# Wafer exposure machine for the finest chip layers

**Who and why**
- Makers of logic and memory chips now print their finest layers in two or three exposures. They want one.
- Product: a high-NA EUV lithography scanner. It prints a mask's pattern on wafers with 13.5 nm light.

**Goals**
- Lines of 9 nm half pitch in one exposure
- Overlay of 2 nm
- 120 wafers an hour
- 20 machines a year
- Works cost: €180 million at most, tooling included

**Site limits**
- Bay: 15.5 m long, 5.0 m deep, 5.3 m high, doors shut
- Total mass: 170 t at most
- Heaviest single lift: 28 t
- Clean room at 22 ± 1 °C
- Base pressure along the light path: 3 × 10⁻⁷ mbar or better

**Must fit**
- Wafers 300 × 0.775 mm (SEMI M1), in carriers at 900 mm load height (SEMI E15.1, E57)
- Masks 152 × 152 × 6.35 mm (SEMI P37), written for 4× reduction across the scan and 8× along it; field on the wafer 26 × 16.5 mm
- The drive laser, up to 30 kW, stands under the floor and is supplied separately; it joins at an ISO-F160 flange
- Fab supplies: 400 V three-phase, 250 A; water at 22 °C and 5 bar, weld ends 38.1 mm; hydrogen, weld end 12.7 mm

**Safety and service**
- Emergency stop to IEC 60204-1; no moving stage may be left to coast
- Wearing parts of the light source are changed inside the machine's own footprint

**Our trade**
- We build precision machines in small numbers.
- We can't shape thick low-expansion glass.
- Our cranes set the 28 t limit.

**Design reasoning**

## What 9 nm and 120 wafers an hour demand

Half pitch × NA / wavelength can't go below 0.25. At NA 0.33 it would be 9 × 0.33 / 13.5 = 0.22, so one exposure fails. At NA 0.55 it is 0.37. I take 0.55.

No lens passes 13.5 nm, so the optics are mirrors in vacuum. Each returns about 70%. Six projection mirrors are my count, because two more would halve the light (0.7² = 0.49).

At 120 an hour a wafer has 30 s. Its area holds 165 fields, and I allow 200 with the edges. With 5 s for the exchange, each exposure has 125 ms.

- The mask runs 16.5 × 8 + 19.4 = 151 mm, which takes 76 ms at 2 m/s.
- That leaves 49 ms to reverse about 95 kg: 95 × 4 / 0.049 = 7.8 kN.
- Averaged by its square over the cycle, this is 4.9 kN. The motors give 5 kN continuously and 12 kN at peak.

## Where everything stands

| Choice | Taken | Rejected, and why |
|---|---|---|
| Light source | In line, at the right end | Behind the optics: 2.5 m of base + 3.37 m of source train = 5.9 m, over the 5.0 m bay |
| Vacuum enclosure | Base, optics vessel and mask chambers, stacked with seals | One vessel: base and optics vessel alone make 44 t, over the 28 t lift |
| Base material | Aluminium, about 21 t | Steel of equal plate stiffness is 0.69 times as thick but twice as heavy: about 43 t |
| Wafer stages | Two; one measures while the other exposes | One: only 5 s of the 30 s would be left to load and measure |
| Stage guidance | Levitated over one magnet field | Stacked rails: the lower axis must move the upper one too, and two stages on the same rails can't pass |
| Mirror bodies | Silicon carbide, temperature-controlled | Thick low-expansion glass: we can't shape it |

The wafer plane lies at 1,050 mm, the source axis at 3,050 and the mask plane at 3,950. The last mirror is 1,200 mm across with its rim 911 mm above the wafer: 600 / √(600² + 911²) = 0.55.

## Two stages that pass, one mask that reverses

Each wafer stage travels 1,640 × 1,000 mm. They swap in lanes 960 mm apart. A carriage with its bumper is 564 mm wide, so the bumpers pass 396 mm apart. Cables follow on a motorised shuttle and drag chains.

Four hover coils carry the mask stage. They lift 4 × 310 = 1,240 N against about 900 N of weight. It pushes against a balance mass of about 2.0 t, which recoils 27 mm over the full 600 mm stroke and has 50 mm.

If the motors go dead at 5 m/s, the stage holds 1,190 J. Two crushable cartridges take 2 × 14 kN × 44 mm = 1,230 J.

If the mains fail, the mask stage brakes under power: its 100 mF bank holds ½ × 0.1 × 400² = 8 kJ. The wafer stages have no such bank, and what brakes them then is still to be worked out.

## Holding 2 nm

The metrology frame and projection frame are Invar, on four air isolators. The wafer stages read gratings fixed to the optics and to the measuring column. The mask's scales stand on the optics too, on three posts that pass through the chambers without touching.

Silicon carbide grows: 100 mm × 2.2 × 10⁻⁶ × 1 mK = 0.2 nm. So every projection and relay mirror has water bores, a heater and a thermistor. Each of them but the fifth projection mirror stands on a bridge that slides out once its hoses, leads and three fitted screws are undone.

## Hot tin and stray laser light

Tin droplets fall through the laser's focus, 300 mm in front of a 650 mm collector. A 30 mm passage close to the intermediate focus parts the source's gas from the scanner.

- **Missed laser light:** a copper arm with a blackened cone traps it. If the full 30 kW misses the tin, 20 l/min of water warms by 30 / (0.333 × 4.19) = 21.5 K.
- **Tin pressure:** argon at 250 bar loads the tank's lid with 25 × π/4 × 88² = 152 kN. With the seal's own force that makes 170 kN. Four M16 molybdenum screws are tightened to 240 kN together, which is 382 MPa against a yield of 700. Pressure-vessel practice allows bolts a third of yield, 233 MPa, but 170 kN puts 271 on these four. The relief valve opens only at 280 bar, where the load is 152 × 280 / 250 + 18 = 188 kN. Six are needed, at 200 MPa, and a pressure test before release.
- **Access:** a platform at 2,600 mm, inside the covers, serves the droplet generator and collector.

## Pieces, materials and processes at 20 a year

To hold the works cost I avoid moulds and dies, which 20 machines a year hardly repay, so nearly all shapes come from plate, bar, forgings, tube and folded sheet. The ceramics are pressed as plain blanks.

| Pieces | Material | Process, and what it asks |
|---|---|---|
| Base frame | Aluminium 5083 | Portal milling, electron-beam welding; flat plates with open pockets |
| Optics vessel | 304L | Portal milling, welding |
| Mask and handler chambers | 304L | Milled from one forged block each; 40 mm corners inside |
| Metrology frame, projection frame | Invar | Milled from slab and plate, open windows |
| Projection and relay mirrors | SiC | Machined before firing, then lapped, polished, coated |
| Facet mirrors, collector | Aluminium 6061-T6 | Five-axis milling or turning, gun-drilled water, polish |
| Magnet table | Stainless 430 | Milled from a forged slab |
| Stage blocks; chucks | SiC; AlN | Pressed, fired with stock, lapped |
| Gratings, scales | Quartz glass | Cut and polished |
| Tin tank; beam stop | Molybdenum; copper | Turned; milled and gun-drilled |
| Water pipes | 316L | Bent tube, orbital welds |
| Cover frame, platform | S355 tube | Sawn, drilled, welded |
| Covers, roof | DC01, 1.5 mm | Laser-cut, folded, powder-coated |

**Bought:** pumps, valves, robots, isolators, magnet arrays, linear slides, actuators, sensors, drives and switchgear.

## Building from the floor up

1. Weld the base frame and set it on ten wedges.
2. Lower in the magnet table with both stages; add vacuum robots and locks.
3. Fit isolators and metrology frame, then illuminator and projection optics.
4. Set the optics vessel over them, then the mask chamber, mask stage and handlers.
5. Set up the source on its own stand and join it through a bellows.
6. Add pumps, cabinets, water, gas and cables.
7. Raise the cover frame; hang covers and doors, and lay the roof.

## Check against the brief

| Target | Verdict |
|---|---|
| 9 nm half pitch | To be tested. Estimated wavefront error is 0.8 to 0.9 nm rms; the usual limit, 13.5 / 14, is 0.96 |
| Overlay 2 nm, in a room at 22 ± 1 °C | To be tested. The quartz gratings have no heaters of their own, and grow 0.5 nm per metre for each mK, so a way to hold them steady must be found first |
| 120 wafers/h | To be tested. Mask motors run at 98% of their continuous rating, and each wafer lock must be pumped from about 21 litres every 30 s; how long the pumping takes isn't calculated yet |
| Bay 15.5 × 5.0 × 5.3 m | Met: 14.04 × 4.50 × 4.73 m over signal lamp, end covers and screw heads |
| 170 t | Met by estimate: about 150 t |
| 28 t lift | Met by estimate: the optics vessel is heaviest, about 23 t |
| 3 × 10⁻⁷ mbar | To be tested; designed for 1 × 10⁻⁷, with long rubber seals as the risk, whose gas load must be summed before release |
| Wafers, masks, carriers, laser, water, hydrogen | Missed for the laser's full 30 kW: the beam stop would boil its water, and is to be tested once changed. The rest is met at the given interfaces. Compressed air, nitrogen, argon, exhaust and dry pumps under the floor are needed too, but aren't in the brief: the buyer must be asked for them |
| 400 V, 250 A | Met: 250 A main breaker; known loads of about 40 kW draw 40 / (√3 × 0.4) = 58 A |
| Emergency stop | To be tested: brakes under power, torque off after 0.3 s. What brakes the wafer stages if the mains fail is still open |
| Source service inside the footprint | To be tested. The droplet generator is reached from the platform; the collector needs the laser's snout out first and a hoist, with 330 mm between its door and the focus housing. A way out for the debris vanes isn't shown yet |
| €180 million, 20 machines a year | Not costed, nor are the shop's hours counted; release needs both. One bridge design for four mirrors, one grating for both stations, two equal stages and little tooling serve it |

Weak spots, all still open:

- The mask buffers have only 3% of energy to spare, and nothing for a motor that still pushes. With its 12 kN they must take 1,190 + 12 × 44 = 1,718 J, which asks for stronger cartridges.
- Beyond the mask stage's stroke, the mask's holder has only 25 mm to the scales' frame. With the balance mass at its 25 mm limit on that side it would touch the frame, so the controller lets the two together go no further than 310 mm from the middle, which leaves 15 mm. In a crash at full speed the buffers give way by up to 44 mm, so the holder can strike the frame. The frame's 820 mm window must grow past 2 × (85 + 300 + 25 + 44) = 908 mm. The frame itself is only 900 mm long there, so it must grow too, and its room beside the turret's arm must be checked.
- Silicon carbide mirrors need their temperature control at all times; how they recover from a failure must be tested.
- The beam stop's wall may reach 125 °C by estimate at 20 kW, and gets hotter if the full 30 kW misses the tin: about 22 + 1.5 × 103 = 177 °C, while water at 5 bar boils at 159 °C. It needs more cooled surface, still to be worked out, which may shade more light.
- The platform's front rails leave 608 mm open above the deck and have no toe board, so tools can fall when the front panels are off. A toe board 150 mm high must leave only 608 − 150 = 458 mm; ISO 14122-3 allows 500.
- The gallery and cover frame are welded up in place, which means hot work on site. Both must become shop-welded frames that are bolted together there, with the joints' stiffness still to be worked out.

These needs are missed so far: the model that follows lacks these changes and the lid's six screws, and must not be released without them.

design.py (build123d, millimetres) builds the pieces and their assembly, and ends with product, the parts list, where each made piece names the folder of its shop programs. Its other words: bodies: what moves as one, the first standing still; joins: how the copies of a body hold; joints: a tree, each at 0 in the pose drawn; stops: copies that meet at the end of a range; order: each copy with the way it comes from, and how far; show: about six seconds of the product at work; stands: false if it is held, hung or bolted down; mounted: what a wall, door or bench holds; yearly: how many are made in a year; spec: the ratings, loads, sizes and flows of such a product; drives: what moves each axis; tools: tool points with their payload; harnesses: wires and cables with their ends, holds and runs, cut to length. Part 1 of 9:

FILE: design.py
"""High NA EUV lithography scanner: sizes, layout in the order of assembly, pieces, assembly, product."""
from collections import defaultdict
from contextlib import contextmanager
from functools import cache, partial
from math import acos, asin, atan2, ceil, cos, degrees, dist, hypot, inf, pi, radians, sin, sqrt, tan

from build123d import *


# ==================== Sizes ====================

# ---- Ways
UP, DOWN, LEFT, RIGHT, FRONT, BACK = (0, 0, 1), (0, 0, -1), (-1, 0, 0), (1, 0, 0), (0, -1, 0), (0, 1, 0)
BOTH = (-1, 1)
CUT = Mode.SUBTRACT

# ---- Materials and finishes
STEEL, SHEET, STAINLESS, PIPE_STEEL = "structural steel S355", "steel DC01", "stainless steel 304L", "stainless steel 316L"
CASE_PLATE = "mild steel S235"
ALU, ALU_PLATE, INVAR = "aluminium 6061-T6", "aluminium 5083", "nickel alloy Invar"
STILL_GLASS = "quartz glass"
MIRROR_BODY = "ceramic SiC"
WHITE, DARK, GREY = "#e6e8ee paint", "#14161c paint", "#6f7277 paint"

# ---- Main sizes
LENGTH, DEPTH, HEIGHT = 14000, 4400, 4730
AXIS_Y = DEPTH / 2  # the plane of the light path
WAFER_Z, MASK_Z, SOURCE_Z = 1050, 3950, 3050
MEASURE_X, EXPOSE_X, MASK_X = 4500, 5600, 6420

# ---- Standard parts
METRIC = {4: (0.7, 4.5, 7, 3), 6: (1, 6.6, 10, 5), 8: (1.25, 9, 13, 6), 10: (1.5, 11, 16, 8), 12: (1.75, 13.5, 18, 10),
          16: (2, 17.5, 24, 14), 20: (2.5, 22, 30, 17), 24: (3, 26, 36, 19)}  # ISO 4762: pitch, clearance hole, head, key
PITCH = {**{size: sizes[0] for size, sizes in METRIC.items()}, 18: 1, 36: 4, 48: 5}
SCREW_LENGTHS = {4: (8, 10), 6: (20, 30), 8: (35, 110), 10: (35, 45, 180), 12: (45,), 16: (70,), 20: (120,), 24: (120,)}  # kept in stock
ISO_F = {63: (130, 12, 70, 110, 4, 8), 100: (165, 12, 102, 145, 8, 8), 160: (225, 16, 153, 200, 8, 10),
         250: (335, 16, 261, 310, 12, 10)}  # ISO 1609 flanges: outside, thickness, recess, bolt circle, holes, thread
ISO_RECESS, ISO_WEB = 4.5, 3.9
SEAL_SQUEEZE, SEAL_GROOVE, SEAL_HUG = 0.25, 1.3, 0.05  # of the cord's diameter
FITTED, FITTED_THREAD, FITTED_HEAD, FIT_LEAD, FIT_PLAY = (24, 60), (20, 27), (36, 16), 1, 0.03  # shoulder screw ISO 7379
BUTTERFLY = {63: (84, 66), 160: (150, 150), 250: (150, 250)}  # valves between ISO-F flanges: face to face, bore
HOSE_PORT = (8, 6.5)  # thread and bore
VALVE_MOTOR, ROUGHING = (120, 48), (70, 100, 25)  # roughing valve: square, long, bore

# ---- Base frame and optics vessel
WEDGE = (300, 200, 85)
STUD, WEDGE_IN, WEDGE_ANCHORS = (36, 40), 80, (122, 60)  # under wedges, mounts and isolators; a wedge's stud from the frame's edge; its floor anchors
BASE_X0, BASE_L, BASE_W, BASE_H = 2900, 6000, 2500, 2500
BASE_FLOOR, BASE_WALL, BASE_DECK = 250, 160, 180
BASE_X, BASE_TOP, FLOOR_Z, FRONT_Y = BASE_X0 + BASE_L / 2, WEDGE[2] + BASE_H, WEDGE[2] + BASE_FLOOR, AXIS_Y - BASE_W / 2
HATCH_XS, HATCH_AXIS_Z, HATCH_BORE, HATCH_D, HATCH_T = (5285, 6410), 1365, 700, 860, 45
STAGE_HATCH = (4900, 955)  # x and z of the rear hatch by which a wafer stage slides out level
ROBOT_HATCH = (3500, 1150)  # x and z of the way to the vacuum robots and the locks' screws
RIB, RIB_CORNER = 90, 40
VESSEL_X0, VESSEL_X1, VESSEL_TOP = 4700, 8700, 3700
VESSEL_FLANGE, VESSEL_WALL, VESSEL_ROOF, VESSEL_INSET = 80, 140, 140, 70

# ---- Wafer stages
WAFER_D, WAFER_T = 300, 0.775  # SEMI M1
TABLE_X, TABLE, TABLE_TAIL, TABLE_MOUNT = 5050, (2280, 1770, 400), 260, (260, 100)
TABLE_FEET, TABLE_WATER = ((-800, 0), (800, -600), (800, 600)), (1050, 60)  # water: from the middle, under the top
TABLE_TOP = FLOOR_Z + TABLE_MOUNT[1] + TABLE[2]
TILE, TILE_COUNT, TILE_SUNK, POLE = (1080, 1520, 25), (2, 1), 15, 78.5  # the chequerboard of poles lies at 45 degrees to the coils, three of which span four of its rows
FLY = 1.5  # the stages' height over the magnets
CARRIAGE, COIL, FORCER = (520, 70), (220, 72, 15), 128
CARRIAGE_Z = TABLE_TOP + TILE[2] + FLY
BLOCK, BLOCK_BEVEL, CHUCK = (420, 70), 35, (306, 12)
CHUCK_Z = WAFER_Z - WAFER_T - CHUCK[1]
BLOCK_Z = CHUCK_Z - BLOCK[1]
FINE_GAP = BLOCK_Z - CARRIAGE_Z - CARRIAGE[1]
FINE_AXES, FINE_D = ("z", "fine x", "fine y", "tilt", "lean", "turn"), 300
FINE_LEVEL = (FINE_GAP - 6) / len(FINE_AXES)
PIN_CIRCLE, PIN_D, PIN_LIFT, PIN_PARK, PIN_WELL = 70, 4, 13, 1, (100, 58)  # the pins park under the chuck's face
STAGE_REACH = (TILE[0] * TILE_COUNT[0] / 2 - CARRIAGE[0] / 2, TILE[1] * TILE_COUNT[1] / 2 - CARRIAGE[0] / 2)
BUFFER, BUFFER_GATE, SHUTTLE, SHUTTLE_Y = (22, 75), (620, 30, 96), (2000, 70, 60), 840  # the fence round the magnets; its gate: long, sunk, high
BUMPER, HALL, HALL_LEAD = (22, 3, 46), (440, 16, 10), 210  # bumper: thick, from and to over the carriage's underside
FENCE = [2 * (travel + BUMPER[0]) + CARRIAGE[0] for travel in STAGE_REACH]
FINE_TURN, HEAD, HEAD_AT, BLOCK_WIRES = 1, (30, 55), 148, 22  # position heads; the height of the wires' hole in the block
BLOCK_WATER = (140, -170, 55)  # two bores meet under the chuck: their mouths from the middle, their apex, their height
IMAGE_SENSOR = (-152, 84)  # its marks tie the wafer's measured place to the mask's image
COIL_LEAD, COIL_TRUNK, RING_PITCH, CARRIAGE_WATER, SKID = 222, 244, 175, (91, 24), (14, 0.8)  # water: from the middle, over the underside
LINK, LINK_WALL, LINK_LUG, LINK_PITCH = (44, 34), 1.5, (29, 10, 8), 30  # drag chains; lugs: from the middle, thick, from the end
CHAINS = {"Long chain": (272, 155, 705), "Cross chain": (100, 270, 270), "Mask chain": (100, 160, 160)}  # radius, ten times the thickest hose at least, and the two runs
CHAIN_TAIL = 30  # from a chain's end to its tie
BOOM_X, BOOM_W, BOOM_SPAN, BOOM_LANE = 390, 224, (175, 1025), -62  # span: its ends from the table's middle; the bundle's lane
BOOM_DECK, BOOM_T, BOOM_TAIL, BOOM_SLOT, BOOM_RIM, BOOM_RIB = 23, 5, 12, 72, (16, 32), (6, 28, 330)  # rib: wide, from the boom's middle, from the table's
BOOM_Z = TABLE_TOP + SHUTTLE[2] + BOOM_DECK
LONG_CHAIN, CROSS_CHAIN_Y = (BOOM_X + 50, 985), 260  # moving ends, from the carriage's middle
CROSS_CHAIN_Z = BOOM_Z + BOOM_RIM[1] + LINK[0] / 2  # it lies on its side, and glides on the boom's rims and ribs
BRACKET, BRACKET_SCREWS, BRACKET_Y = (100, 60, 40, 8), 51, CROSS_CHAIN_Y - CHAIN_TAIL  # wide, under and over the chain's middle, thick; its own screws under that middle

# ---- Metrology frame
METRO_X0, METRO_X1, METRO_W, METRO_Z, METRO_T, METRO_FORK = 4100, 7100, 1960, 1400, 300, (6480, 1160)
PILLAR_XS, PILLAR_Y, ISOLATOR = (4300, 6950), 860, (220, 150)
NOSE_Z, NOSE_D, NOSE_FLOOR = 1085, 560, 15
GRATING = (1000, 256, 10)  # outside, bore, thick: the bore is narrower than two heads stand apart, so three always read
HOOD, HOOD_FLAT, HOOD_WATER, HOOD_PORT, PILLAR_W, BEAM_SLOT = (220, 18), 120, 47, 72, 300, (250, 30, 8)

# ---- Light path as (x, z), from the intermediate focus to the wafer
NA, CHIEF_RAY, FOCUS_X = 0.55, 5.3, 8600
RAY_SLOPE = tan(radians(CHIEF_RAY))
LAST_D, LAST_RADIUS = 1200, 1230
LAST_Z = WAFER_Z + LAST_D / 2 / tan(asin(NA)) + LAST_RADIUS - sqrt(LAST_RADIUS ** 2 - LAST_D ** 2 / 4)
LIGHT = {"focus": (FOCUS_X, SOURCE_Z), "Field": (7200, SOURCE_Z), "Pupil": (8150, 2300), "Relay 1": (7000, 2480), "Relay 2": (7600, 1150),
         "Grazing": (MASK_X + 1750 * RAY_SLOPE, MASK_Z - 1750), "mask": (MASK_X, MASK_Z), "M1": (MASK_X - 1170 * RAY_SLOPE, MASK_Z - 1170),
         "M2": (6110, 3360), "M3": (6045, 2630), "M4": (EXPOSE_X, 3335), "M5": (EXPOSE_X, 1175), "M6": (EXPOSE_X, LAST_Z), "wafer": (EXPOSE_X, WAFER_Z)}
# Mirrors: across the plane of the light, in it, thick at the vertex, hole
MIRROR_SIZES = {"Relay 1": (580, 300, 50, 0), "Relay 2": (800, 400, 38, 0), "Grazing": (520, 700, 40, 0),
                "M1": (410, 190, 44, 0), "M2": (410, 280, 45, 0), "M3": (430, 290, 46, 0), "M4": (620, 180, 40, 0),
                "M5": (470, 470, 55, 190), "M6": (LAST_D, LAST_D, 100, 200)}
# Their figures: the height in nanometres that each term gives at the rim. The relays lay every field facet on the mask's slit, 104 x 19.4;
# M1 to M6 reduce that 4 times across the scan and 8 times along it, by way of an image in the hole of M6, with a wavefront error of 0.8 nm rms
FREE_TERMS = [(i, order - i) for order in range(2, 13) for i in range(order - order % 2, -1, -2)]  # powers across and along
FIGURES = {"Relay 1": (4920000, 3030000, -410000, -80000, -80000, -40000, -10000),
           "Relay 2": (17940000, -3810000, -2090000, -2550000, 40000, -480000, -540000),
           "Grazing": (1670000, 6230000, -1110000, -210000, -40000, -210000, 40000),
           "M1": (7602612, 221330, -1627438, 7924, -3607, -86661, 3912, -63242, -25617, 1070, -5526, -25038, -3245, -1146, -5639, -4504, -663, 296, -323, -3772, -2953, -2736,
                  985, -968, -2440, -2598, -855, -379, -143, -614, -1263, -130, 662, -389),
           "M2": (1745811, 2436644, -4591238, 197238, -400960, -597845, -7307, -291616, -85704, 4914, -22065, -86645, -6108, 423, -31097, -24132, 5892, 1274, -5334, -15046,
                  -11496, -12072, -4110, 3174, 19064, 7483, -2777, -1034, 2421, 11362, 17148, 7312, 4762, 1938),
           "M3": (-6025521, 3102168, -4838353, -155123, -85943, -174406, -17877, -65012, -42235, 3616, 3990, 5021, -7462, 1915, 15549, 3386, 4822, 3215, 3751, 24107, 2528,
                  5890, 995, 11879, 19910, -803, -3325, -1525, 690, 7789, 4474, -1315, -3305, -800),
           "M4": (30471630, 1526011, -1631264, -29086, 179891, -54467, -363, -100633, -23325, 119, -261, -11624, -1806, -1083, -5748, -2734, 3764, 2586, -431, -4208, 32, 2938,
                  1063, -548, -1190, -4087, -4965, -2869, 110, 1361, 497, -3669, -4402, -1579),
           "M5": (-11588598, -20358443, 513795, 1071772, -1182585, -2232305, -2132349, -124137, 71115, 235347, -81243, -191057, -416553, -270366, -14492, 4063, 69923, 55187,
                  -9045, -37181, -102714, -114310, -70036, -12303, -45416, -46511, -31361, -7271, -970, 8982, 38004, 52337, 26616, 8313, 2625, 14264, 25755, 39595, 46352,
                  18512, -787, -8156, -30264, -59251, -76307, -55300, -16687),
           "M6": (144538570, 147477274, 75213, 947645, 9344226, 18852549, 10089404, -78763, 195011, 152588, 1240245, 3706493, 3930655, 1378905, -24897, 28414, 83366, 36500,
                  239605, 951141, 1503323, 1052222, 281599, -7660, -12434, 2102, 5051, 899, 11913, 54148, 108503, 106917, 57550, 11452, -2610, -2520, 14133, 30386, 22611,
                  6061, 22020, 131002, 335976, 469717, 374900, 158720, 28013)}
SMALL_STANCE = (300, 190)  # M1 to M4 stand alike, on one kind of bridge
ACTUATORS = {50: (20, 10), 110: (50, 20)}  # by diameter: height and stud
MIRROR_CELL, MIRROR_WEB, MIRROR_SKIN = 46, 14, 16  # the cored back of the last mirror
# Two water bores from the front rim meet in each mirror: their apex from its middle, half their angle, their height over its back. In M6 they lie in two webs
MIRROR_WATER = {"Relay 1": (240, 10, 25), "Relay 2": (340, 10, 17), "Grazing": (220, 20, 20), "M1": (170, 9, 22), "M2": (170, 9, 22), "M3": (180, 9, 22), "M4": (260, 6, 20),
                "M5": (200, 35, 18), "M6": (3 * (MIRROR_CELL + MIRROR_WEB) * sqrt(2), 45, 80)}
MIRROR_PORT, MIRROR_HEATER = (14, 6, 6), (60, 40, 12)  # port: across and deep for the bonded fitting, and the bore
FIELD_CARRIER, FIELD_FACET, FACET_GAP, FIELD_COLUMNS = (680, 620, 86), (91, 17, 12), 3, (15, 23, 28, 28, 23, 15)  # facet: long, wide, high; how many in each column
PUPIL_CARRIER, PUPIL_FACET, PUPIL_PITCH = (420, 70), (9, 3), 12.5
FIELD_CORNER, PUPIL_CORNER = 30, 40
PUPIL_RING, VIRTUAL_SLIT = (137, 66), 1440  # half axes of the ring of facets; the relays see the slit so far behind it
LIGHT_WELL = (420, 520)  # the opening under the mask
OPTICS_Z, OPTICS_SPAN, OPTICS_CHEEK, OPTICS_SOLE, NOSE_FLANGE = METRO_Z + METRO_T, 1400, 200, (1380, 1960, 80), 1200
OPTICS_OUTLINE = ((4950, 1780), (6250, 1780), (6250, 2500), (6470, 2650), (6470, 3550), (5350, 3550), (4950, 2700))
OPTICS_WINDOWS = ((5420, 2850, 420), (EXPOSE_X, 2030, 330))
LAMP_SPAN, LAMP_CHEEK, LAMP_SOLE, LAMP_X = 820, 80, (1100, 1120, 80), 7750  # the illuminator's frame
LAMP_OUTLINE = ((7250, 415), (8250, 415), (8460, 1900), (8460, 2480), (7350, 3480), (6900, 3480), (6600, 2440), (6300, 2440), (6300, 2000), (6750, 1750))
LAMP_WINDOWS = ((7550, 2100, 760), (7500, 2850, 360), (8000, 1400, 360))
BRIDGE_T, BRIDGE_SCREWS = 100, 0.6  # the two fitted screws at a bridge's front end stand this part of its height apart

# ---- Mask module
MASK = (152, 6.35)  # SEMI P37
CHAMBER_X0, CHAMBER_X1, CHAMBER_H, CHAMBER_WALL, CHAMBER_FLOOR, CHAMBER_LID = 5700, 7300, 520, 120, 60, 90
HANDLER_X0, HANDLER_WALL, HANDLER_FLOOR, HANDLER_LID = 3810, 100, 50, 70
MASK_STROKE, BALANCE_STROKE, BLADE_STROKE = 300, 25, 70
BALANCE, BALANCE_WINDOW, BALANCE_Z = (1146, 1960, 200), (1112, 840), 3970
MASK_BUFFER = (60, 300)  # across, and from the middle
LEDGE_Y, LEDGE, DRIFT = 900, (800, 200), (760, 120, 50)
MASK_CARRIAGE, MASK_CARRIAGE_Z, MASK_TRACK, MASK_COIL = (400, 756, 90), 4046, (1000, 156, 20), (124, 156, 20.5)
MASK_CHEEK, MASK_POLE, MASK_CHAIN, MASK_RISE = 30, 94.5, (100, 311), (160, 30)  # the slot through which the bundle rises
MASK_FINE, MASK_WATER = (320, 200, 14), (-170, 128, 8)  # water ports: along the scan, over the carriage's underside, and their slant
MASK_BLOCK, MASK_CHUCK, MASK_WING, MASK_FOOT = (280, 530, 50), (170, 18.65), (162, 13.5), (40, 12)
HOVER_COIL, HOVER_STRIP, HOVER_Y = (190, 56, 12), (1000, 60, 15), 472  # four coils over two magnet strips carry the mask stage
WING_Z = BALANCE_Z + BALANCE[2] + HOVER_STRIP[2] + FLY + HOVER_COIL[2]
SCALE, SCALE_Y, MASK_HEADS = (860, 40, 6), 235, ((-110, -1), (110, -1), (0, 1))  # heads: along the scan, and over which scale
SENSOR_Z, SENSOR_T, SENSOR_RING, SENSOR_WINDOW, SENSOR_WINGS = 3944, 20, (900, 530), (820, 400), (440, 1570, -210)  # wings: long, wide, their middle from the mask's
SENSOR_POST, SENSOR_POSTS, POST_STUD = (60, 3550), ((-30, -745), (-30, 745), (-390, 745)), (20, 25)  # across, and the top of the optics' cheeks
POST_RELIEF = (4, 16)  # behind the thread: wide, across
BLADE_FRAME, BLADE_SLIDE, BLADE_T, BLADE_STEP, BLADE_SUNK = (640, 800, 130), (270, 60, 26), 3, 5, 4  # the left slide lies lower, so that the scan blades overlap
BLADE_SHIFT, SCAN_SLIDE, SIDE_SLIDE, SIDE_BLADE, BLADE_OPEN = 60, (25, 230), (290, 140), (60, 365), 71  # open, each edge stands so far from the slit's middle
CHAIN_STEP = (MASK_CHAIN[1] - LINK_LUG[0] - 8, MASK_CARRIAGE_Z - 2 * CHAINS["Mask chain"][0] - LINK[1])  # the blade frame's step for the chain: from the middle, and its level
TURRET_R, NEST_Z, PASSAGE = 720, MASK_Z - 20, (1660, 110)
TURRET_X = MASK_X - MASK_STROKE - TURRET_R
TURRET_LIFT, TURRET_RIB = MASK_Z - NEST_Z + 3, (1100, 25, 40)  # the lift has travel to spare, and stops when it feels the chuck
HANDLER_DECK, HANDLER_WELLS = 140, ((4380, 0, 940, 1120), (5415, -235, 370, 810))  # the floor is thin only where robot and turret stand
SEAL_LAND = 44
DOME_X, DOME_Z, DOME_D = 6480, 3960, 470

# ---- Wafer and mask handlers
SLIT, SLIT_Z, LOCK_Y = (336, 50), WAFER_Z + 10, 480  # slit for wafers of 300
VALVE, VALVE_UP, VALVE_DOWN, VALVE_LOW, VALVE_STROKE = (440, 60), 65, 120, 315, 60
VALVE_HOLES = [(u, s * 52) for s in BOTH for u in (-105, 105)]
LOCK, LOCK_ROOM, LOCK_LID = (440, 90, 75), (386, 64), 20  # square, under and over the slit; room: square, under the slit
LOCK_ROUGHING = (130, -140)
HAND, HAND_T = 500, 3  # from the wrist to the wafer's middle
MASK_FIELD, HAND_LEDGE = 132, (3, 1)  # the pattern's length; the heights of a mask hand's ledges and of their rims
ROBOT_D, ROBOT_FLANGE, COLUMN_D, ARM_W, ARM_T, WRIST_T = 240, (320, 20), 140, 110, 45, 30
# Robots: arm, case's height, column's stand-out, lift range, whether the case hangs under its flange
ROBOTS = {"Vacuum": (230, 560, 40, [-15, 25], False), "Air": (450, 550, 150, [-130, 150], False),
          "Pod": (450, 512, 40, [-30, 60], False), "Mask": (230, 360, 22, [-5, 25], True)}
ROBOT_STEMS = {230: 145, 450: 380}  # the column's length, by the arm's
VACUUM_ROBOT_X, AIR_ROBOT_X, ALIGNER = 3520, 1600, (1150, AXIS_Y + 800)
TURNABOUT = (240, 320)  # where a vacuum robot's wrist has room to turn a wafer from lock to stage: ahead of the shoulder, from the middle
SOLE_X0, SOLE_X1, SOLE_W, SOLE_Z = 740, 2840, 2200, WEDGE[2] + 150
PORT_X, PORT_Z, DOCK_STROKE, PORT_DOOR, DOCK_PIN_TIP = 614, 900, 70, (365, 307), 5  # SEMI E15.1, E57, E62
KEY_X, KEY_STEM, KEY_HEAD, KEY_OUT, KEY_MOTOR = 129, 5, (13, 4, 3), 9, (42, 45)  # latch keys of SEMI E62; head: long, wide, thick
PORT_FACE, CELL_X1, CELL_TOP, CELL_WALL, CELL_SIDE = PORT_X + 166, 2320, 1850, 30, 3
MASK_LOCK_X, MASK_ROBOT_X = HANDLER_X0 - VALVE[1] - LOCK[0] / 2, 4290
BENCH, BENCH_X, BENCH_Z, POD_ROBOT = (2300, 2100, 100), 3480, 3250, (2620, 1450)
POD_Y, LIFT, LIFT_Y, LIFT_Z0, LIFT_ASIDE = 290, (3500, 160, 90), 620, 800, 210
LIFT_FOOT, LIFT_COLUMN = (400, 400, 30), (200, 200, 12.5)
POD_BASE, POD_SHELL, POD_WALL, POD_SEAT, POD_TOP = (280, 250, 25), (250, 220, 70), 4, 40, 92  # heights over the pod's underside
POD_FOOT, POD_FEET, POD_OPEN, MASK_SEAT = 16, 180, 100, 68  # a foot and the feet's circle; the drop that opens the pod; a mask's seats from its middle
OPENER_T, OPENER_ARM, OPENER_SHOE = 50, 40, (-50, 70)
SHELF, SHELF_FRONT, SHELF_T, SHELF_SCREWS, SHELF_SLOT = (500, 240), 130, 5, 80, (200, 50, 53)  # slot: wide, high, its middle over the shelf
HOOD_X, ROBOT_HOOD = 2900, (640, 1120, 6)  # long, high, thick: its top is level with the opener's
FAN_SCREWS, OPENER_FAN = 575, (60, 77)  # the fan over the opener: its screw ahead of the key, its heading

# ---- Source; its sizes are from the pump ports outward
PLASMA_X, COLLECTOR_D, COLLECTOR_FOCUS, COLLECTOR_T, LASER_HOLE = 10100, 650, 300, 50, 80
COLLECTOR_SEAT, COLLECTOR_FLAT, COLLECTOR_WATER = (230, 410), 310, (70, 25)  # water: from the middle, over the back
SPOOL, GATE_T, GATE_STROKE, WELD_NECK = 230, 70, 170, 40
BELLOWS = (158, 128, 100)  # outside, inside, long
SPOOL_STUB = SPOOL - BELLOWS[2] - WELD_NECK
SPOOL_X = VESSEL_X1 - VESSEL_INSET
CONE_X0 = SPOOL_X + SPOOL + GATE_T + 2 * ISO_WEB
POT_X0, POT_X1, POT_W, POT_BEVEL, POT_BORE, POT_SEAL, POT_DOOR = 9700, 10500, 1300, 250, 800, 920, (1000, 70)
VANE_COUNT, VANE_T, VANE_DEEP, LINER = 8, 2, 40, (450, 390, 660)  # liner: long, small and large outside
POT_WATER, POT_WATER_BORE, POT_HOSE_Y = (560, 240), 12, AXIS_Y + 900  # four water bores pass the pump ports
BEAM_STOP, BEAM_STOP_X, STOP_HEAD, STOP_SLOT = (130, 72, POT_W / 2 + 60), PLASMA_X - 275, (200, 150, 36), (146, 88, 20)  # slot: wide, high, corner
STOP_TRAP, STOP_WATER = (36, 6, 92), ((30, -5), 21)  # trap: mouth, bottom, deep; water bores: along the beam, over and under it
STAND_X, STAND_SOLE, STAND_TOP, STAND_LEG = 10750, (3500, 2300, 150), (3000, 1500, 200), (300, 300, 16)
TABLE_Z = SOURCE_Z - POT_W / 2
FOCUS_X0, FOCUS_BOX, FOCUS_FLOOR, BEAM_X, BEAM_PIPE = 10900, (1100, 900, 1150), 200, 11700, (159, 3)
LID_Z, SNOUT = TABLE_Z + FOCUS_BOX[2] + 40, (124, 98)
STEER_BASE, STEER_SOCKETS = 360, 70
STEER, STEER_T, TANK, TANK_STEM, TANK_GASKET, TURNING_D = 3, 30, (150, 260), 330, 1, 160
TANK_LID, TANK_SCREW, LENS = 35, (16, 60), (127, 12, 750)  # lens: across, thick, from its face to the focus
LENS_CELL, ARGON_PANEL, ARGON_AT = (180, 49.5, 104), (260, 160, 60), (11080, AXIS_Y - 270)  # cell: square, thick, bore
TANK_SEAL, STEM_D, STEM_BORES, STEM_HEATER = (82, 88, 2.4), 50, 16, (8, 320)  # bores: those for leads and heater, from the axis
GASKET_SPIGOT = (79.9, 0.7)  # centres the tank's gasket
NOZZLE_CONE, NOZZLE_COLLAR, NOZZLE_NUT = (16, 14), (44, 8), (58, 18, 1.5)  # nut: across, its thread's length and pitch
LENS_X = PLASMA_X + LENS[2]
# Turbo pumps by inlet: tube, foot, length, backing port's reach and height
TURBO = {63: (76, 92, 150, 70, 110), 250: (267, 290, 420, 173, 286)}

# ---- Services in front of the chambers
SERVICE_Y, GALLERY_X0, GALLERY_X1, GALLERY_Y1, GALLERY_Z = 200, 3000, 8200, 700, 2345
GALLERY_GIRDER, GALLERY_T, GALLERY_POSTS, UPRIGHTS, UPRIGHT = (80, 180, 6), 6, (3060, 7290), (4600, 6080, 7420, 8140), (50, 50, 4)
WATER, GAS = (38.1, 1.6), (12.7, 1.2)  # tubes: outside, wall
RISER_Y, MANIFOLD_X, MANIFOLD_Y, MANIFOLD_Z, MANIFOLD = 770, 7720, 440, 970, (800, 200, 64)
WELD_SOCKET, PIPE_BEND = 16, 2  # the bend in diameters
WATER_VALVE, ORIFICE = (70, 110, 150), 4  # valve: across, long, its actuator's reach; the orifice passes 18 l/min at 5 bar
REGULATOR = (70, 780, 10)  # square, long, ways
CASE_T, CASE_LIP, SKID_TUBE, SKID_Y = 4, 35, (200, 200, 6), 290
TRAY_T, TRAY_H, TRAY_W, TRAY_PITCH, TRAY_SLOT = 2, 70, 200, 200, 120
MAIN_TRAY, MAIN_TRAY_JOINT = 2600, 5925  # two lengths, butted, to fit the press brake
TRAY_Y, MAIN_TRAY_Z, UPPER_TRAY_Z, GALLERY_OPENINGS = GALLERY_Y1 - UPRIGHT[1] - TRAY_W / 2, 2880, 3560, (4000, 4900, 5900, 7200)
TANK_D, TANK_Y, TANK_Z, TANKS = 170, 500, 1870, ((5790, 1370), (4455, 490))  # middle and length
GAS_BOX, GAS_X, GAS_Y, GAS_Z, GAS_RISER = (760, 204, 2080), 9510, 600, 1415, (POT_X1 - 110, 1395)  # y: the inside of the box's back
GAS_OUT_Z, GAS_DUCT, MONITOR = 2010, (280, 95, 1950), 20  # duct: from the box's middle, from its back, its mouth's height
PUMP_Z, DRIVE_CABINET, JUNCTION_BOX = 1440, (1080, 560, 780), (355, 260, 350)
# Cabinet doors: the grip's height, and the fields of louvres (from the middle, height, wide, how many); the round finger cup; the clusters of holes in the socket box
DOOR_FACES = {"Drive cabinet door": (460, [(350, 530, 120, 7)]), "Supply cabinet door": (330, [(-360, 535, 80, 10), (465, 535, 80, 10)])}
FINGER_CUP, SOCKET_CLUSTERS, SOCKET_HOLES = (4793, 890), ((6500, 335), (6700, 335)), (20, 50, 24)
MAIN_VALVES_X, MAIN_VALVES_Z, EXHAUST_OUT = 8100, (1050, 1350, 1650), 520  # behind the base and the source

# ---- Feedthroughs, electronics and wiring
FEED_D, FEED_HEAD, FEED_NOSE, FEED_CIRCLE, FEED_Z, MASK_FEED_Z = 100, (130, 20), (94, 165), 76, 420, 3830
FEED_X = {"stage A": 4600, "stage B": 4800, "illuminator": 6660, "optics": 6660}
MASK_FEED_Y = {"mask stage": 2060, "mask services": 1880}
FEED_BORE, FEED_TUBES = 7, {"Feedthrough": (7, 8, 9, 10), "Steel feedthrough": (8,)}  # only ports that take a hose are bored
CHUCK_PORTS = {"stage A": 3, "stage B": 3, "mask stage": 2}
RACK, RACK_FOOT, RACK_PITCH, RACK_SOCKETS = (177, 250, 320), (25, 6.5), (50, 28), 217
AMP, AMP_T, AMP_LIFT, AMP_SCREWS, AMP_PITCH, AMP_PLUGS = (340, 200), 1.6, 8, (162, 92), 72, 84
AMP_LINK, AMP_BUS, AMP_AUX, AMP_MODULE, COLD_PLATE, WINDOW_D = (-144, -82), (-148, 74), (-158, 26), (32.6, 4.2), (400, 220, 30), 150
AMP_BED = 0.3  # thermal adhesive under the modules, 3 W/m K: it takes up their scatter of 0.2, and costs 0.2 K/W
BANK, BANK_AT = (460, 200, 250), (7980, 1170)
BENCH_RACK_Y, SOLE_RACK_X = 1350, 2670
TOP_HAT = (265, 35, 7.5)  # rail EN 60715
GLANDS, GLAND = {"Cable gland": 30, "Segmented gland": 42}, (75, 90)  # their openings; hole and head
MAINS_GLAND, CORE_D, POLE_PITCH = (185, 50, 24), 27, 35  # the fab's five single cores come up straight under their poles
LUG_T = 1.4  # a ring lug on its toothed washer
GLAND_PITCH = 110  # the mains enter a drive cabinet by a gland of their own
GLAND_SIDE = (12, 24)  # two side openings of the smaller one take thin cables: bore, from the middle
THICK_ENTRIES = ("Fuse cabinet chassis-1", "Source cabinet chassis-1", "Junction box chassis-3")  # bundles of 31 to 40
# Switchgear on the rails: wide, high, deep, kg, and what is bought
GEAR = {"Main breaker": (175, 160, 86, 3.6, "isolator and circuit breaker, 4 poles 400 V 250 A, with earth terminal, offset rotary drive and door handle for a padlock"),
        "Feeder fuses": (175, 70, 76, 0.9, "fuse switch, 3 poles with NH000 fuses 80 A, neutral and earth terminals"),
        "Breaker row": (162, 90, 70, 1.4, "busbar 100 A with nine plug-in breaker poles (C10, and C16 or C40 in threes), neutral and earth terminals"),
        "Contactor": (45, 90, 100, 0.5, "safety contactor, 3 poles 38 A with mirror contact, coil 24 V"),
        "Bus supply": (140, 220, 300, 13, "regenerative supply 400 V 3~ to 400 V DC, 24 kW and 48 kW for 2 s, with brake chopper; three fused, current-limited outputs, each with a buffered floating 24 V"),
        "Control supply": (80, 124, 110, 1.5, "power supply 230 V to 24 V 20 A"),
        "Terminal strip": (100, 70, 60, 0.3, "eight fuse terminals 4 A with returns, bridged"),
        "Machine controller": (140, 120, 90, 1.5, "industrial computer with ten network ports, 24 V 40 W"),
        "Safety controller": (120, 120, 90, 0.6, "safety controller, twelve two-channel inputs, fourteen outputs with safe delays, network port, 24 V 10 W"),
        "Heater controller": (52, 90, 70, 0.4, "three-zone temperature controller with solid state relays that fire in turn, 230 V 10 A"),
        "Valve terminal": (200, 100, 80, 1.6, "fieldbus valve terminal, four pressure regulators and two 3/2 valves, 10 bar, 24 V 12 W")}
HANDLE_AT, HANDLE_OUT, HANDLE_D = (-85, 245), 229, 50  # the main breaker's handle, from the breaker's middle and from the cabinet's back
UNDER_TABLE_Y, UNDER_TABLE = 1410, {"Base floor": "Table mount-1"}  # what runs under the magnet table is tied down before it goes in
BEHIND_CABINETS = dict.fromkeys((*FEED_TUBES, "Vacuum gauge-1", "Base front"), "Turbo pump 250-1")  # plugged and tied before the cabinets stand in front
HOSE_Y, HOSE_Z = 860, 170  # between the cabinets and the base; along its edge
TRUNK_Z, RISER_X, LANE, LONG_PITCH = 900, BASE_X, 25, 600  # the supplies run in lanes on the base's ribs
RACKS = {key: f"Control rack-{n}" for n, key in enumerate(("mask handler", "wafer handler", "illuminator", "source", "stage A", "stage B", "optics"), 1)}
TIE_PITCH, TIE_BEND, TIE_SPAN, TIE_HOLES = 360, 80, 9, ((6, 3), (7, 8))
PLUG_LENGTH = {"M5": 22, "M8": 30, "M12": 40, "M23": 64, "M40": 90, "push-pull": 34, "Mega-Fit": 26, "Micro-Fit": 18, "RJ45": 22, "ring": 11}
# Wires: size, across, amps
PHASE, EARTH = ("AWG12 orange PTFE flex 600 V", 2.9, 14), ("AWG12 green-yellow PTFE flex 600 V", 2.9, 0)
DRIVE_WIRE, SIGNAL, CHUCK_WIRE = ("AWG22 red PTFE flex", 1.15, 2), ("AWG28 white PTFE flex", 0.8, 0.3), ("AWG24 blue PTFE flex 3000 V", 1, 0.01)
HEATER_WIRE, HOT_EARTH, HOT_SIGNAL = ("AWG20 white nickel mica flex 600 V", 2.5, 3.3), ("AWG20 green-yellow nickel mica flex 600 V", 2.5, 0), ("AWG24 white nickel mica flex", 1.4, 0.1)  # for 450 C
MOTOR_NETS, SENSOR_NETS, ROBOT_AXES = ("U", "V", "W"), ("+", "0V", "D+", "D-"), ("lift", "shoulder", "elbow", "wrist")
LINK_NETS, HEATER_NETS = ("LINK_Y", "LINK_Z", "LINK_B", "LINK_A"), ("heat +", "heat -", "NTC +", "NTC -")
BUS_WIRE, ROW_WIRE = ("10 mm2 black flex 600 V", 5.7, 35), ("25 mm2 black flex 600 V", 9.2, 64)
CONTROL_WIRE, BOND = ("4 mm2 blue flex", 3.9, 20), ("16 mm2 green-yellow flex 600 V", 7.4, 0)
MAIN_BOND = ("120 mm2 green-yellow flex 600 V", 19, 0)
MAINS = {1: ("L", "brown"), 2: ("N", "blue"), 3: ("PE", "green-yellow")}
THREE_PHASE = {1: ("L1", "brown"), 2: ("L2", "black"), 3: ("L3", "grey"), 4: ("N", "blue"), 5: ("PE", "green-yellow")}
# Cables and hoses: kind, across, amps, cores by pin
INLET_CORE, FEEDER, MAINS_CABLE = ("1x240 cable", CORE_D, 217), ("orange 4x10 cable", 16.6, 35, {pin: THREE_PHASE[pin] for pin in (1, 2, 3, 5)}), ("orange 3x1.5 cable", 7.1, 7, MAINS)
SOURCE_FEEDER = ("orange 5x6 cable", 14.8, 2 * MAINS_CABLE[2], THREE_PHASE)  # three single-phase loads
DC_CABLE = ("red 3x3.3 screened cable 600 V", 10, 20, {1: ("GND", "black"), 4: ("+400V", "red"), 6: ("PE", "green-yellow")})
BANK_FEEDER = ("red 3x10 flex cable 600 V", 14.5, *DC_CABLE[2:])
BANK_CABLE = ("red 5x3.3 PTFE cable 600 V", 10, 19.5, DC_CABLE[3] | {2: ("GND", "blue"), 5: ("+400V", "brown")})  # two cores and two contacts a pole
KEEP_ALIVE, LOW_CABLE = ("2x0.75 cable 600 V", 5.6, 0.5, {1: ("+24V", "red"), 2: ("GND", "black")}), ("2x1.5 cable", 6.6, 4, {1: ("L+", "brown"), 2: ("M", "blue")})
SAFETY_CABLE, NETWORK = ("yellow 4x0.34 cable", 5, 0.3, dict(enumerate(zip(("A", "A back", "B", "B back"), ("brown", "white", "blue", "black")), 1))), ("blue Cat6", 6)
LINK_CABLE, SERVO_CABLE, BUS_CABLE = ("19x0.14 screened cable", 7.4, 1), ("18x0.34 screened cable", 10, 2), ("4x0.34 screened cable", 5.7, 3)
FLEX_CABLE, PUMP_CABLE = ("19x0.14 screened robot cable", *LINK_CABLE[1:]), (*LOW_CABLE[:2], 4.6)
CHUCK_PLUG, CHUCK_CABLE = "push-pull 2", ("red 2x0.25 screened high-voltage cable 5000 V", 7.4, 0.01)  # the plug has two shrouded 5 kV contacts
SOURCE_HOSE, WATER_HOSE, FINE_HOSE, AIR_HOSE = ("blue EPDM hose 20x13", 20), ("blue PFA hose 8x6", 8), ("PFA hose 6x4", 6), ("blue PU hose 6x4", 6)
MOTOR_HOSE, CHAIN_HOSE, BLOCK_HOSE = ("blue PFA hose 12x10", 12), ("FKM hose 10x7, braided, for drag chains", 10), ("FKM hose 6x4, braided, for drag chains", 6)
MAIN_AIR, TANK_AIR, ARGON_HOSE = ("red PU hose 12x8", 12), ("blue PU hose 12x8", 12), ("stainless braided hose 6x3, 400 bar", 6)
GAS_HOSE, BACKING_HOSE, FORELINE_HOSE = ("stainless bellows hose 6x4", 6), ("stainless bellows hose 16x12", 16), ("stainless bellows hose 46x40", 46)
ROUGHING_HOSE = ("stainless bellows hose 30x25", 30)

# ---- Covers
COVER_T, COVER_DEEP, SEAM, TIER_GAP = 1.5, 30, 12, 25
FOLD, WIDE_FOLD, ROOF_FOLD, WIDE_COVER = 2, 3, 4, 1200  # inside radii in thicknesses: wide covers, trays and roof take the larger
PLINTH_H, DOOR_TOP, HATCH_Z, LEFT_TIER = 60, 1790, 1465, 2115  # tops of the plinth and of the lower left covers
RIGHT_TIER, OVERHANG_Z, SET_BACK, END_TIER = 2260, 2330, 260, 2305
HANDLER_PITCH, LAMP_BAY, STAGE_PITCH, SOURCE_PITCH = 505, 680, 555, 592  # widths of the upper front covers
PORT_X0 = 4 * HANDLER_PITCH
STAGE_X0 = PORT_X0 + LAMP_BAY
STEP_X = STAGE_X0 + 10 * STAGE_PITCH  # where the lower tier steps back
SOURCE_X0 = LENGTH - 9 * SOURCE_PITCH
GATE_X0, GATE_X1 = SOURCE_X0 + 3 * SOURCE_PITCH, SOURCE_X0 + 5 * SOURCE_PITCH  # the platform's double door
SOURCE_SEAMS = (STEP_X + 10, 8925, 9810, 10545, 11350, 12235, 13115, LENGTH)
END_SEAMS = (SET_BACK + COVER_DEEP, 1100, 1950, 2800, 3650, DEPTH - COVER_DEEP)
END_DOOR, END_PITCH = (60, 850), 704
REAR_COUNT, LEFT_COUNT, ROOF_COUNT, REAR_POST_PITCH = 6, 3, 8, 4200
REAR_TIER, REAR_SCREW = (PLINTH_H + HEIGHT - TIER_GAP) / 2, 35  # both tiers of the rear and the left end are alike; a panel's screw over its foot
HOOK_LIP, PIVOT, PIVOT_PIN, PIVOT_T, PIVOT_LIFT, PIVOT_LEAF = 12, 12, 8, 6, 8, 38
LOCK_EDGE, LOW_LOCK_Z, HIGH_LOCK_Z, END_LOCK_Z, LATCH_D = 45, 930, 2380, 3590, 14
RAIL, TALL_RAIL, SILL, POST = (40, 40, 6), (40, 100, 4), (40, 100, 6), (80, 80, 6)  # tubes
COVER_THREAD, COVER_SHOULDER, COVER_HEAD = (6, 11), 8, (13, 5.5)  # shoulder screw ISO 7379
POST_Y = COVER_DEEP + RAIL[0]
INSIDE = POST_Y + POST[0]
ROOF_EDGE, ROOF_SPAN, LEDGER = POST_Y + 5, 4090, (160, 80, 5)  # the room's clean air falls through the gaps at the trays' ends
ROOF_PITCH = (LENGTH - 2 * ROOF_EDGE) / ROOF_COUNT
ROOF_RIBS = (1, 600)  # how many, and how wide
SOFFIT_T, SOFFIT_Z = 3, OVERHANG_Z - PIVOT_T
STAIR_PLATE = (36, 844, 2270, 2530, 40)  # y from and to, z from and to, thickness
STAIR_SEAT, STAIR_SEAT_AT, STAIR_PEG, STAIR_PEG_AT = (615, 85, 12), (398, 202), (24, 16), (224, 140)

# ---- Controls on the covers
POD_X, POD_PORT = PORT_X0 + LAMP_BAY / 2, (450, 1000, 1350)  # the mask pod's port: wide, from and to in z
LIFT_X, POD_RISE = POD_X - LIFT_ASIDE, NEST_Z - POD_SEAT - POD_PORT[1]
OPENER_Z = POD_PORT[1] + POD_RISE + POD_OPEN + POD_TOP + 0.2
OPENER_REACH, OPENER_RISE = (-LIFT_ASIDE, LIFT_Y + LIFT_COLUMN[1] / 2 - POD_Y), LIFT_FOOT[2] + LIFT_Z0 + LIFT[0] - OPENER_Z  # from its shoe to the column's top
CONSOLE, BEZEL = (600, 735, 12), (660, 795, 18, 4)
LEFT_CONSOLE, RIGHT_CONSOLE = (3490, 1410), (10950, 1378)
SCREEN, SCREEN_ROOM, SCREEN_FRAME, SCREEN_CUT, SCREEN_UP = (500, 288), 1.5, (560, 340), (540, 320), 175
KEYBOARD, KEYBOARD_DOWN = (570, 290, 14), 208
LEFT_STOP, RIGHT_STOP, END_STOP = (1160, 925), (12110, 1550), (3535, 1550)
STOP_CUP = (116, 104, 18)  # rim, body, deep
LAMP_D, LAMP_OUT, LAMP_TOP, LAMP_BASE = 70, 60, 4580, 138
# Interlocks by rail, x and z: the doors that open on the load port, the robots, the lift and the hot tin
DOOR_SENSORS = (("tier", 880, LEFT_TIER - 20), ("hatch", 1300, HATCH_Z - 20), ("upper sill", 1650, LEFT_TIER + 45), ("upper sill", 2150, LEFT_TIER + 45), ("gate", 11200, OVERHANG_Z + 20))
SOURCE_SENSORS = [seam + 240 * s for seam, s in zip((*SOURCE_SEAMS[:3], SOURCE_SEAMS[4], *SOURCE_SEAMS[4:7]), (1, 1, 1, -1, 1, 1, 1))]  # by each source door's free edge
END_SENSORS = (("end sill", LENGTH + COVER_DEEP, 790, 2620), ("end head", LENGTH, 1340, RIGHT_TIER - 20))
LAMP_LENSES = (("red", "#b8505e", 110), ("green", "#4fae6e", 72), ("blue", "#5660c0", 72))

# ---- Source platform
DECK_Z, DECK_T, DECK_X0, DECK_Y1 = 2600, 10, 8735, 1340
GIRDER = (100, 200, 8)
GIRDER_FIELDS, GIRDER_FIELD = ((850, 230, 0), (1185, 400, 90), (2000, 330, -50), (2355, 330, 20)), (90, 2, 30)  # middle, length and hole of each sunk field; high, deep, hole
GIRDER_Z = DECK_Z - DECK_T - GIRDER[1]
END_GIRDER_X = LENGTH - RAIL[0] - GIRDER[0]
DECK_Y0, DECK_L, TOE_BOARD = INSIDE + 60, END_GIRDER_X - DECK_X0, 100  # the deck lies on the girder; its rear edge is folded up
GUARD = (45, 45, 3)
TALL_GUARDS, TALL_BAY, TALL_BARS = (8790, 9780), 970, (3230, 3750, 3880, 4370)
LOW_GUARDS, LOW_BARS = ((10825, 700), (11535, 345), (11885, 970), (12860, 970)), (3230, 3765)
REAR_GUARDS, REAR_GUARD_Y, REAR_BARS = ((8990, 700), (11950, 1900)), DECK_Y1 - 80, (3200, 3730)  # where neither base nor source table lies beside the deck
WICKET_Z, WICKET_OFF, WICKET_LEAF = 2850, 35, 8  # the gate inside the platform's door: its foot, its hinge from the rear post, the hinge's leaf

# ==================== Lists that the layout fills ====================

PIECES, PLACES, BODY_OF = {}, defaultdict(list), {}
HOLES, GROOVES = defaultdict(set), defaultdict(dict)  # by piece, in its own coordinates
JOINS, JOINTS, STOPS, DRIVES, MOUNTED, MATES, ORDER, ONWARD = [], [], [], [], [], [], [[]], [()]
SCREWS, SEALS, MEMBERS, PIPES = {}, {}, {}, {}  # families of pieces: name and sizes
HARNESSES, FEEDS, WATER_PORTS, SEATS, ENTRIES, UNITS = [], {}, {}, {}, {}, {}


def made(name, material, finish, **more):
    """Lists a piece that the shop makes."""
    PIECES.setdefault(name, {"folder": name.lower().replace(" ", "_"), "material": material, "finish": finish, **more})
    return name


def bought(name, what, material, finish, kg, **more):
    """Lists a piece that is sold as a unit, or is part of one."""
    PIECES.setdefault(name, {"bought": what, "material": material, "finish": finish, "grams": round(1000 * kg, 1), **more})
    return name


def triple(vector):
    return tuple(round(v, 4) + 0.0 for v in Vector(vector))


def piece_of(copy):
    return copy.rpartition("-")[0]


def place_of(copy):
    return PLACES[piece_of(copy)][int(copy.rpartition("-")[2]) - 1]


def way_of(place, way=UP):
    """Where a way of the placed piece points in the product."""
    return triple((place * Pos(way)).position - place.position)


def facing(at, way):
    """A place whose z points along way; its x lies level, and on walls its y points up."""
    level = Vector(UP).cross(Vector(way))
    return Location(Plane(at, x_dir=level if level.length > 1e-6 else RIGHT, z_dir=way))


def corners(x, y):
    return [(i * x, j * y) for i in BOTH for j in BOTH]


def circle(d, count, start=None):
    start = 180 / count if start is None else start
    return [(d / 2 * cos(radians(start + 360 * k / count)), d / 2 * sin(radians(start + 360 * k / count))) for k in range(count)]


def row(count, pitch):
    return [(k - (count - 1) / 2) * pitch for k in range(count)]


def honeycomb(pitch, reach):
    """Places in staggered rows, within reach of the middle."""
    steps = range(-ceil(2 * reach / pitch), ceil(2 * reach / pitch) + 1)
    return [p for i in steps for j in steps if hypot(*(p := ((i + j % 2 / 2) * pitch, j * pitch * sin(radians(60))))) < reach]


def rim(x, y, along, across):
    """Even places on the four sides of a rectangle of these half sizes."""
    return [(u, s * y) for s in BOTH for u in row(along, 2 * x / along)] + [(s * x, v) for s in BOTH for v in row(across, 2 * y / across)]


def place(name, at, body="frame"):
    """One more copy of a piece."""
    PLACES[name].append(at)
    copy = f"{name}-{len(PLACES[name])}"
    BODY_OF[copy] = body
    return copy


@contextmanager
def way_out(*moves):
    """What is fitted inside lies within a chamber: these moves lead on from its own way to the outside."""
    ONWARD.append(moves)
    yield
    ONWARD.pop()


def step(copies, way=UP, travel=300, path=None):
    if ONWARD[-1]:
        path = [*(path or [Vector(way) * travel]), *ONWARD[-1]]
    ORDER[-1].append({"put": list(copies), **({"path": [triple(move) for move in path]} if path else {"from": triple(way), "travel": travel})})
    return copies


def fit(name, at, way=UP, travel=300, path=None, body="frame", **joins):
    """Puts one copy in a step of its own; weld=[copies], glue=[copies] and so on join it to what is there."""
    copy, = step([place(name, at, body)], way, travel, path)
    JOINS.extend([copy, other, how] for how, others in joins.items() for other in others)
    return copy


def fit_all(name, places, way=UP, travel=300, path=None, body="frame", **joins):
    """Puts copies that don't touch each other in one step."""
    copies = step([place(name, at, body) for at in places], way, travel, path)
    JOINS.extend([copy, other, how] for copy in copies for how, others in joins.items() for other in others)
    return copies


@contextmanager
def module(name, way=UP, travel=3000, path=None):
    """What is fitted inside is built aside, and goes in as one."""
    ORDER.append([])
    yield
    steps = ORDER.pop()
    ORDER[-1].append({"group": name, "steps": steps})
    step(["@" + name], way, travel, path)


def hole(copy, seat, d, depth, tapped=False):
    """A hole in a copy's piece, down from a seat in the product."""
    local = place_of(copy).inverse() * seat
    HOLES[piece_of(copy)].add((tuple(round(v, 2) + 0.0 for v in local.position), way_of(local, DOWN), d, depth, tapped))


def screw(top, base, face, points, size, grip, sink=0, gap=0, reach=None, travel=None, singly=False, aside=0):
    """Socket screws at points of a face of top: heads sunk by sink, through grip and gap, at least reach into base.
    singly: each in a step of its own; aside: each comes in sideways, from so much further out."""
    pitch, clear, head, _ = METRIC[size]
    length = next(n for n in SCREW_LENGTHS[size] if n >= grip + gap + (reach or 1.5 * size))
    name = f"Screw M{size}x{length}"
    PIECES[name], SCREWS[name] = {"bought": f"ISO4762 M{size}x{length}", "finish": "stainless"}, (size, length)
    seats = [face * Pos(u, v, -sink) for u, v in points]
    for seat in seats:
        if sink:
            hole(top, seat * Pos(0, 0, sink), head + 2, sink)
        hole(top, seat, clear, grip)
        hole(base, seat * Pos(0, 0, -grip - gap), size, round(length - grip - gap + 2 * pitch), tapped=True)
    for batch in [[seat] for seat in seats] if singly else [seats]:
        with way_out(*[(batch[0].position - face.position).normalized() * aside] if aside else ONWARD[-1]):
            fit_all(name, batch, way_of(face), travel or length + sink + 5, body=BODY_OF[base])


def male(size, z0, z1):
    return [{"male": True, "d": size, "pitch": PITCH[size], "from": [0, 0, z0], "to": [0, 0, z1]}]


def tapped_holes(name):
    return [{"male": False, "d": d, "pitch": PITCH[d], "from": mouth, "to": triple(Vector(mouth) + Vector(into) * deep)} for mouth, into, d, deep, tapped in sorted(HOLES[name]) if tapped]


def fitted(top, base, face, points, grip, sink=0):
    """Shoulder screws whose ground shanks stand in bores of both pieces, and so locate them."""
    (d, long), (size, thread) = FITTED, FITTED_THREAD
    seats = [face * Pos(u, v, -sink) for u, v in points]
    for seat in seats:
        if sink:
            hole(top, seat * Pos(0, 0, sink), FITTED_HEAD[0] + 2, sink)
        hole(top, seat, d, grip)
        hole(base, seat * Pos(0, 0, -grip), d, long - grip + 1)
        hole(base, seat * Pos(0, 0, -long - 1), size, thread + 2 * PITCH[size], tapped=True)
    name = bought("Fitted screw", "shoulder screw ISO 7379 24 x 60, M20", "stainless steel 304", "stainless", 0.39, threads=male(size, -long, -long - thread))
    fit_all(name, seats, way_of(face), long + thread + sink + 5)

def seal(copy, face, wide, high=None, cord=7, corner=None):
    """An FKM ring in a groove of a copy's face: round, or a rectangle with round corners, by its middle line."""
    name = f"Seal {wide:g}x{high:g}" if high else f"Seal {wide:g}"
    SEALS[name] = (wide, high, cord, corner or 6 * cord)
    around = 2 * (wide + high) if high else 3.14 * wide
    bought(name, f"O-ring, FKM cord {cord:g}, {around:.0f} round", "rubber FKM", "black rubber", around * cord ** 2 * 1.45e-6)
    local = place_of(copy).inverse() * face
    GROOVES[piece_of(copy)][triple(local.position), name] = (local, name)
    return fit(name, face * Pos(0, 0, -cord * (1 - SEAL_SQUEEZE) / 2), way_of(face), 20, body=BODY_OF[copy])


def iso_port(copy, face, size, wall):
    """An ISO-F port in a wall, with its centering ring; gives the place of the flange that bolts on."""
    hole(copy, face, ISO_F[size][2], wall)
    return iso_ring(face, size)


def iso_ring(face, size):
    ring = bought(f"Centering ring {size}", f"centering ring ISO{size}, stainless with FKM O-ring and outer ring", "stainless steel 304", "stainless", size / 800)
    fit(ring, face, way_of(face), 20)
    return face * Pos(0, 0, ISO_WEB)


def iso_screws(top, base, flange, size, singly=True, aside=0, gap=ISO_WEB):
    _, thick, _, pcd, count, thread = ISO_F[size]
    screw(top, base, flange * Pos(0, 0, thick), circle(pcd, count), thread, thick, gap=gap, reach=1.4 * thread, singly=singly, aside=aside)


def disc_level(size):
    long, bore_d = BUTTERFLY[size]
    return min(long / 2, long - bore_d / 2)


def butterfly(name, wall, face, size, thick):
    """An ISO-F port with its isolating valve; gives the place of the flange whose screws pass through the valve."""
    hole(wall, face, ISO_F[size][2], thick)
    unit = f"vacuum butterfly valve ISO-F{size}, FKM rings on disc and faces, spring-return actuator with fieldbus, 24 V 10 W"
    UNITS[name] = fit(bought(f"Butterfly valve {size}", unit, "aluminium", "aluminium", size / 16), face, way_of(face), 120)
    return face * Pos(0, 0, BUTTERFLY[size][0])


def joint(name, kind, on, at, axis, span, **more):
    """A joint that moves the body of the same name."""
    JOINTS.append({"name": name, "type": kind, "on": on, "moves": name, "at": triple(at), "axis": triple(axis), **({"range": span} if span else {}), **more})


def drive(name, fixed, moving, rated, peak, speed, **more):
    DRIVES.append({"joint": name, "by": [fixed, moving], "rated": rated, "peak": peak, "speed": speed, **more})


def member(name, section, start, axis, length, weld=(), way=UP, travel=100, material=STEEL, finish=DARK, wall=Location(), body="frame", roll=0):
    """A sawn tube (wide, high, wall) from its lowest corner along x, y or z of a wall; level tubes stand on their wide side."""
    MEMBERS[name] = (section, length)
    wide, high, _ = section
    lay = {"x": Pos(0, wide / 2, high / 2) * facing((0, 0, 0), RIGHT), "y": Pos(wide / 2, 0, high / 2) * facing((0, 0, 0), BACK), "z": Pos(wide / 2, high / 2)}[axis]
    return fit(made(name, material, finish), wall * Pos(start) * lay * Rot(0, 0, roll), way_of(wall, way), travel, body=body, weld=weld)


def pipe(name, size, points, weld=(), way=FRONT, travel=150, finish="stainless", path=None):
    """A bent tube (outside, wall) through corner points, orbital-welded."""
    PIPES[name] = (size, [triple(Vector(p) - Vector(points[0])) for p in points])
    return fit(made(name, PIPE_STEEL, finish), Pos(points[0]), way, travel, path, weld=weld)


PLATES, AXES, ROBOT_PARTS = {}, {}, {}


def plate(name, size, ribs=None, openings=(), material=ALU_PLATE, finish="aluminium", corner=0):
    """Lists a milled plate (wide, high, thick) that lies under z = 0. ribs: pockets along, across and their depth; openings: (u, v, wide, high)."""
    PLATES[name] = (size, ribs, openings, corner)
    return made(name, material, finish)


def stud_hole(copy, seat):
    hole(copy, seat, STUD[0], STUD[1] + 2 * PITCH[STUD[0]], tapped=True)


def wedges(frame, xs, wide):
    """They are screwed under both edges of a frame before it is set down, and then anchored to the floor."""
    spots = [Pos(x, AXIS_Y + s * (wide / 2 - WEDGE_IN)) * Rot(0, 0, -90 * s) for s in BOTH for x in xs]
    for spot in spots:
        stud_hole(frame, spot * facing((0, 0, WEDGE[2]), DOWN))
    what = "bolt-on levelling wedge 300 x 200 x 85, 14000 kg, with stud and holes for two floor anchors"
    MOUNTED.extend(fit_all(bought("Levelling wedge", what, "cast iron", "grey paint", 28.05, threads=male(STUD[0], WEDGE[2], WEDGE[2] + STUD[1])), spots, DOWN, STUD[1] + 10))
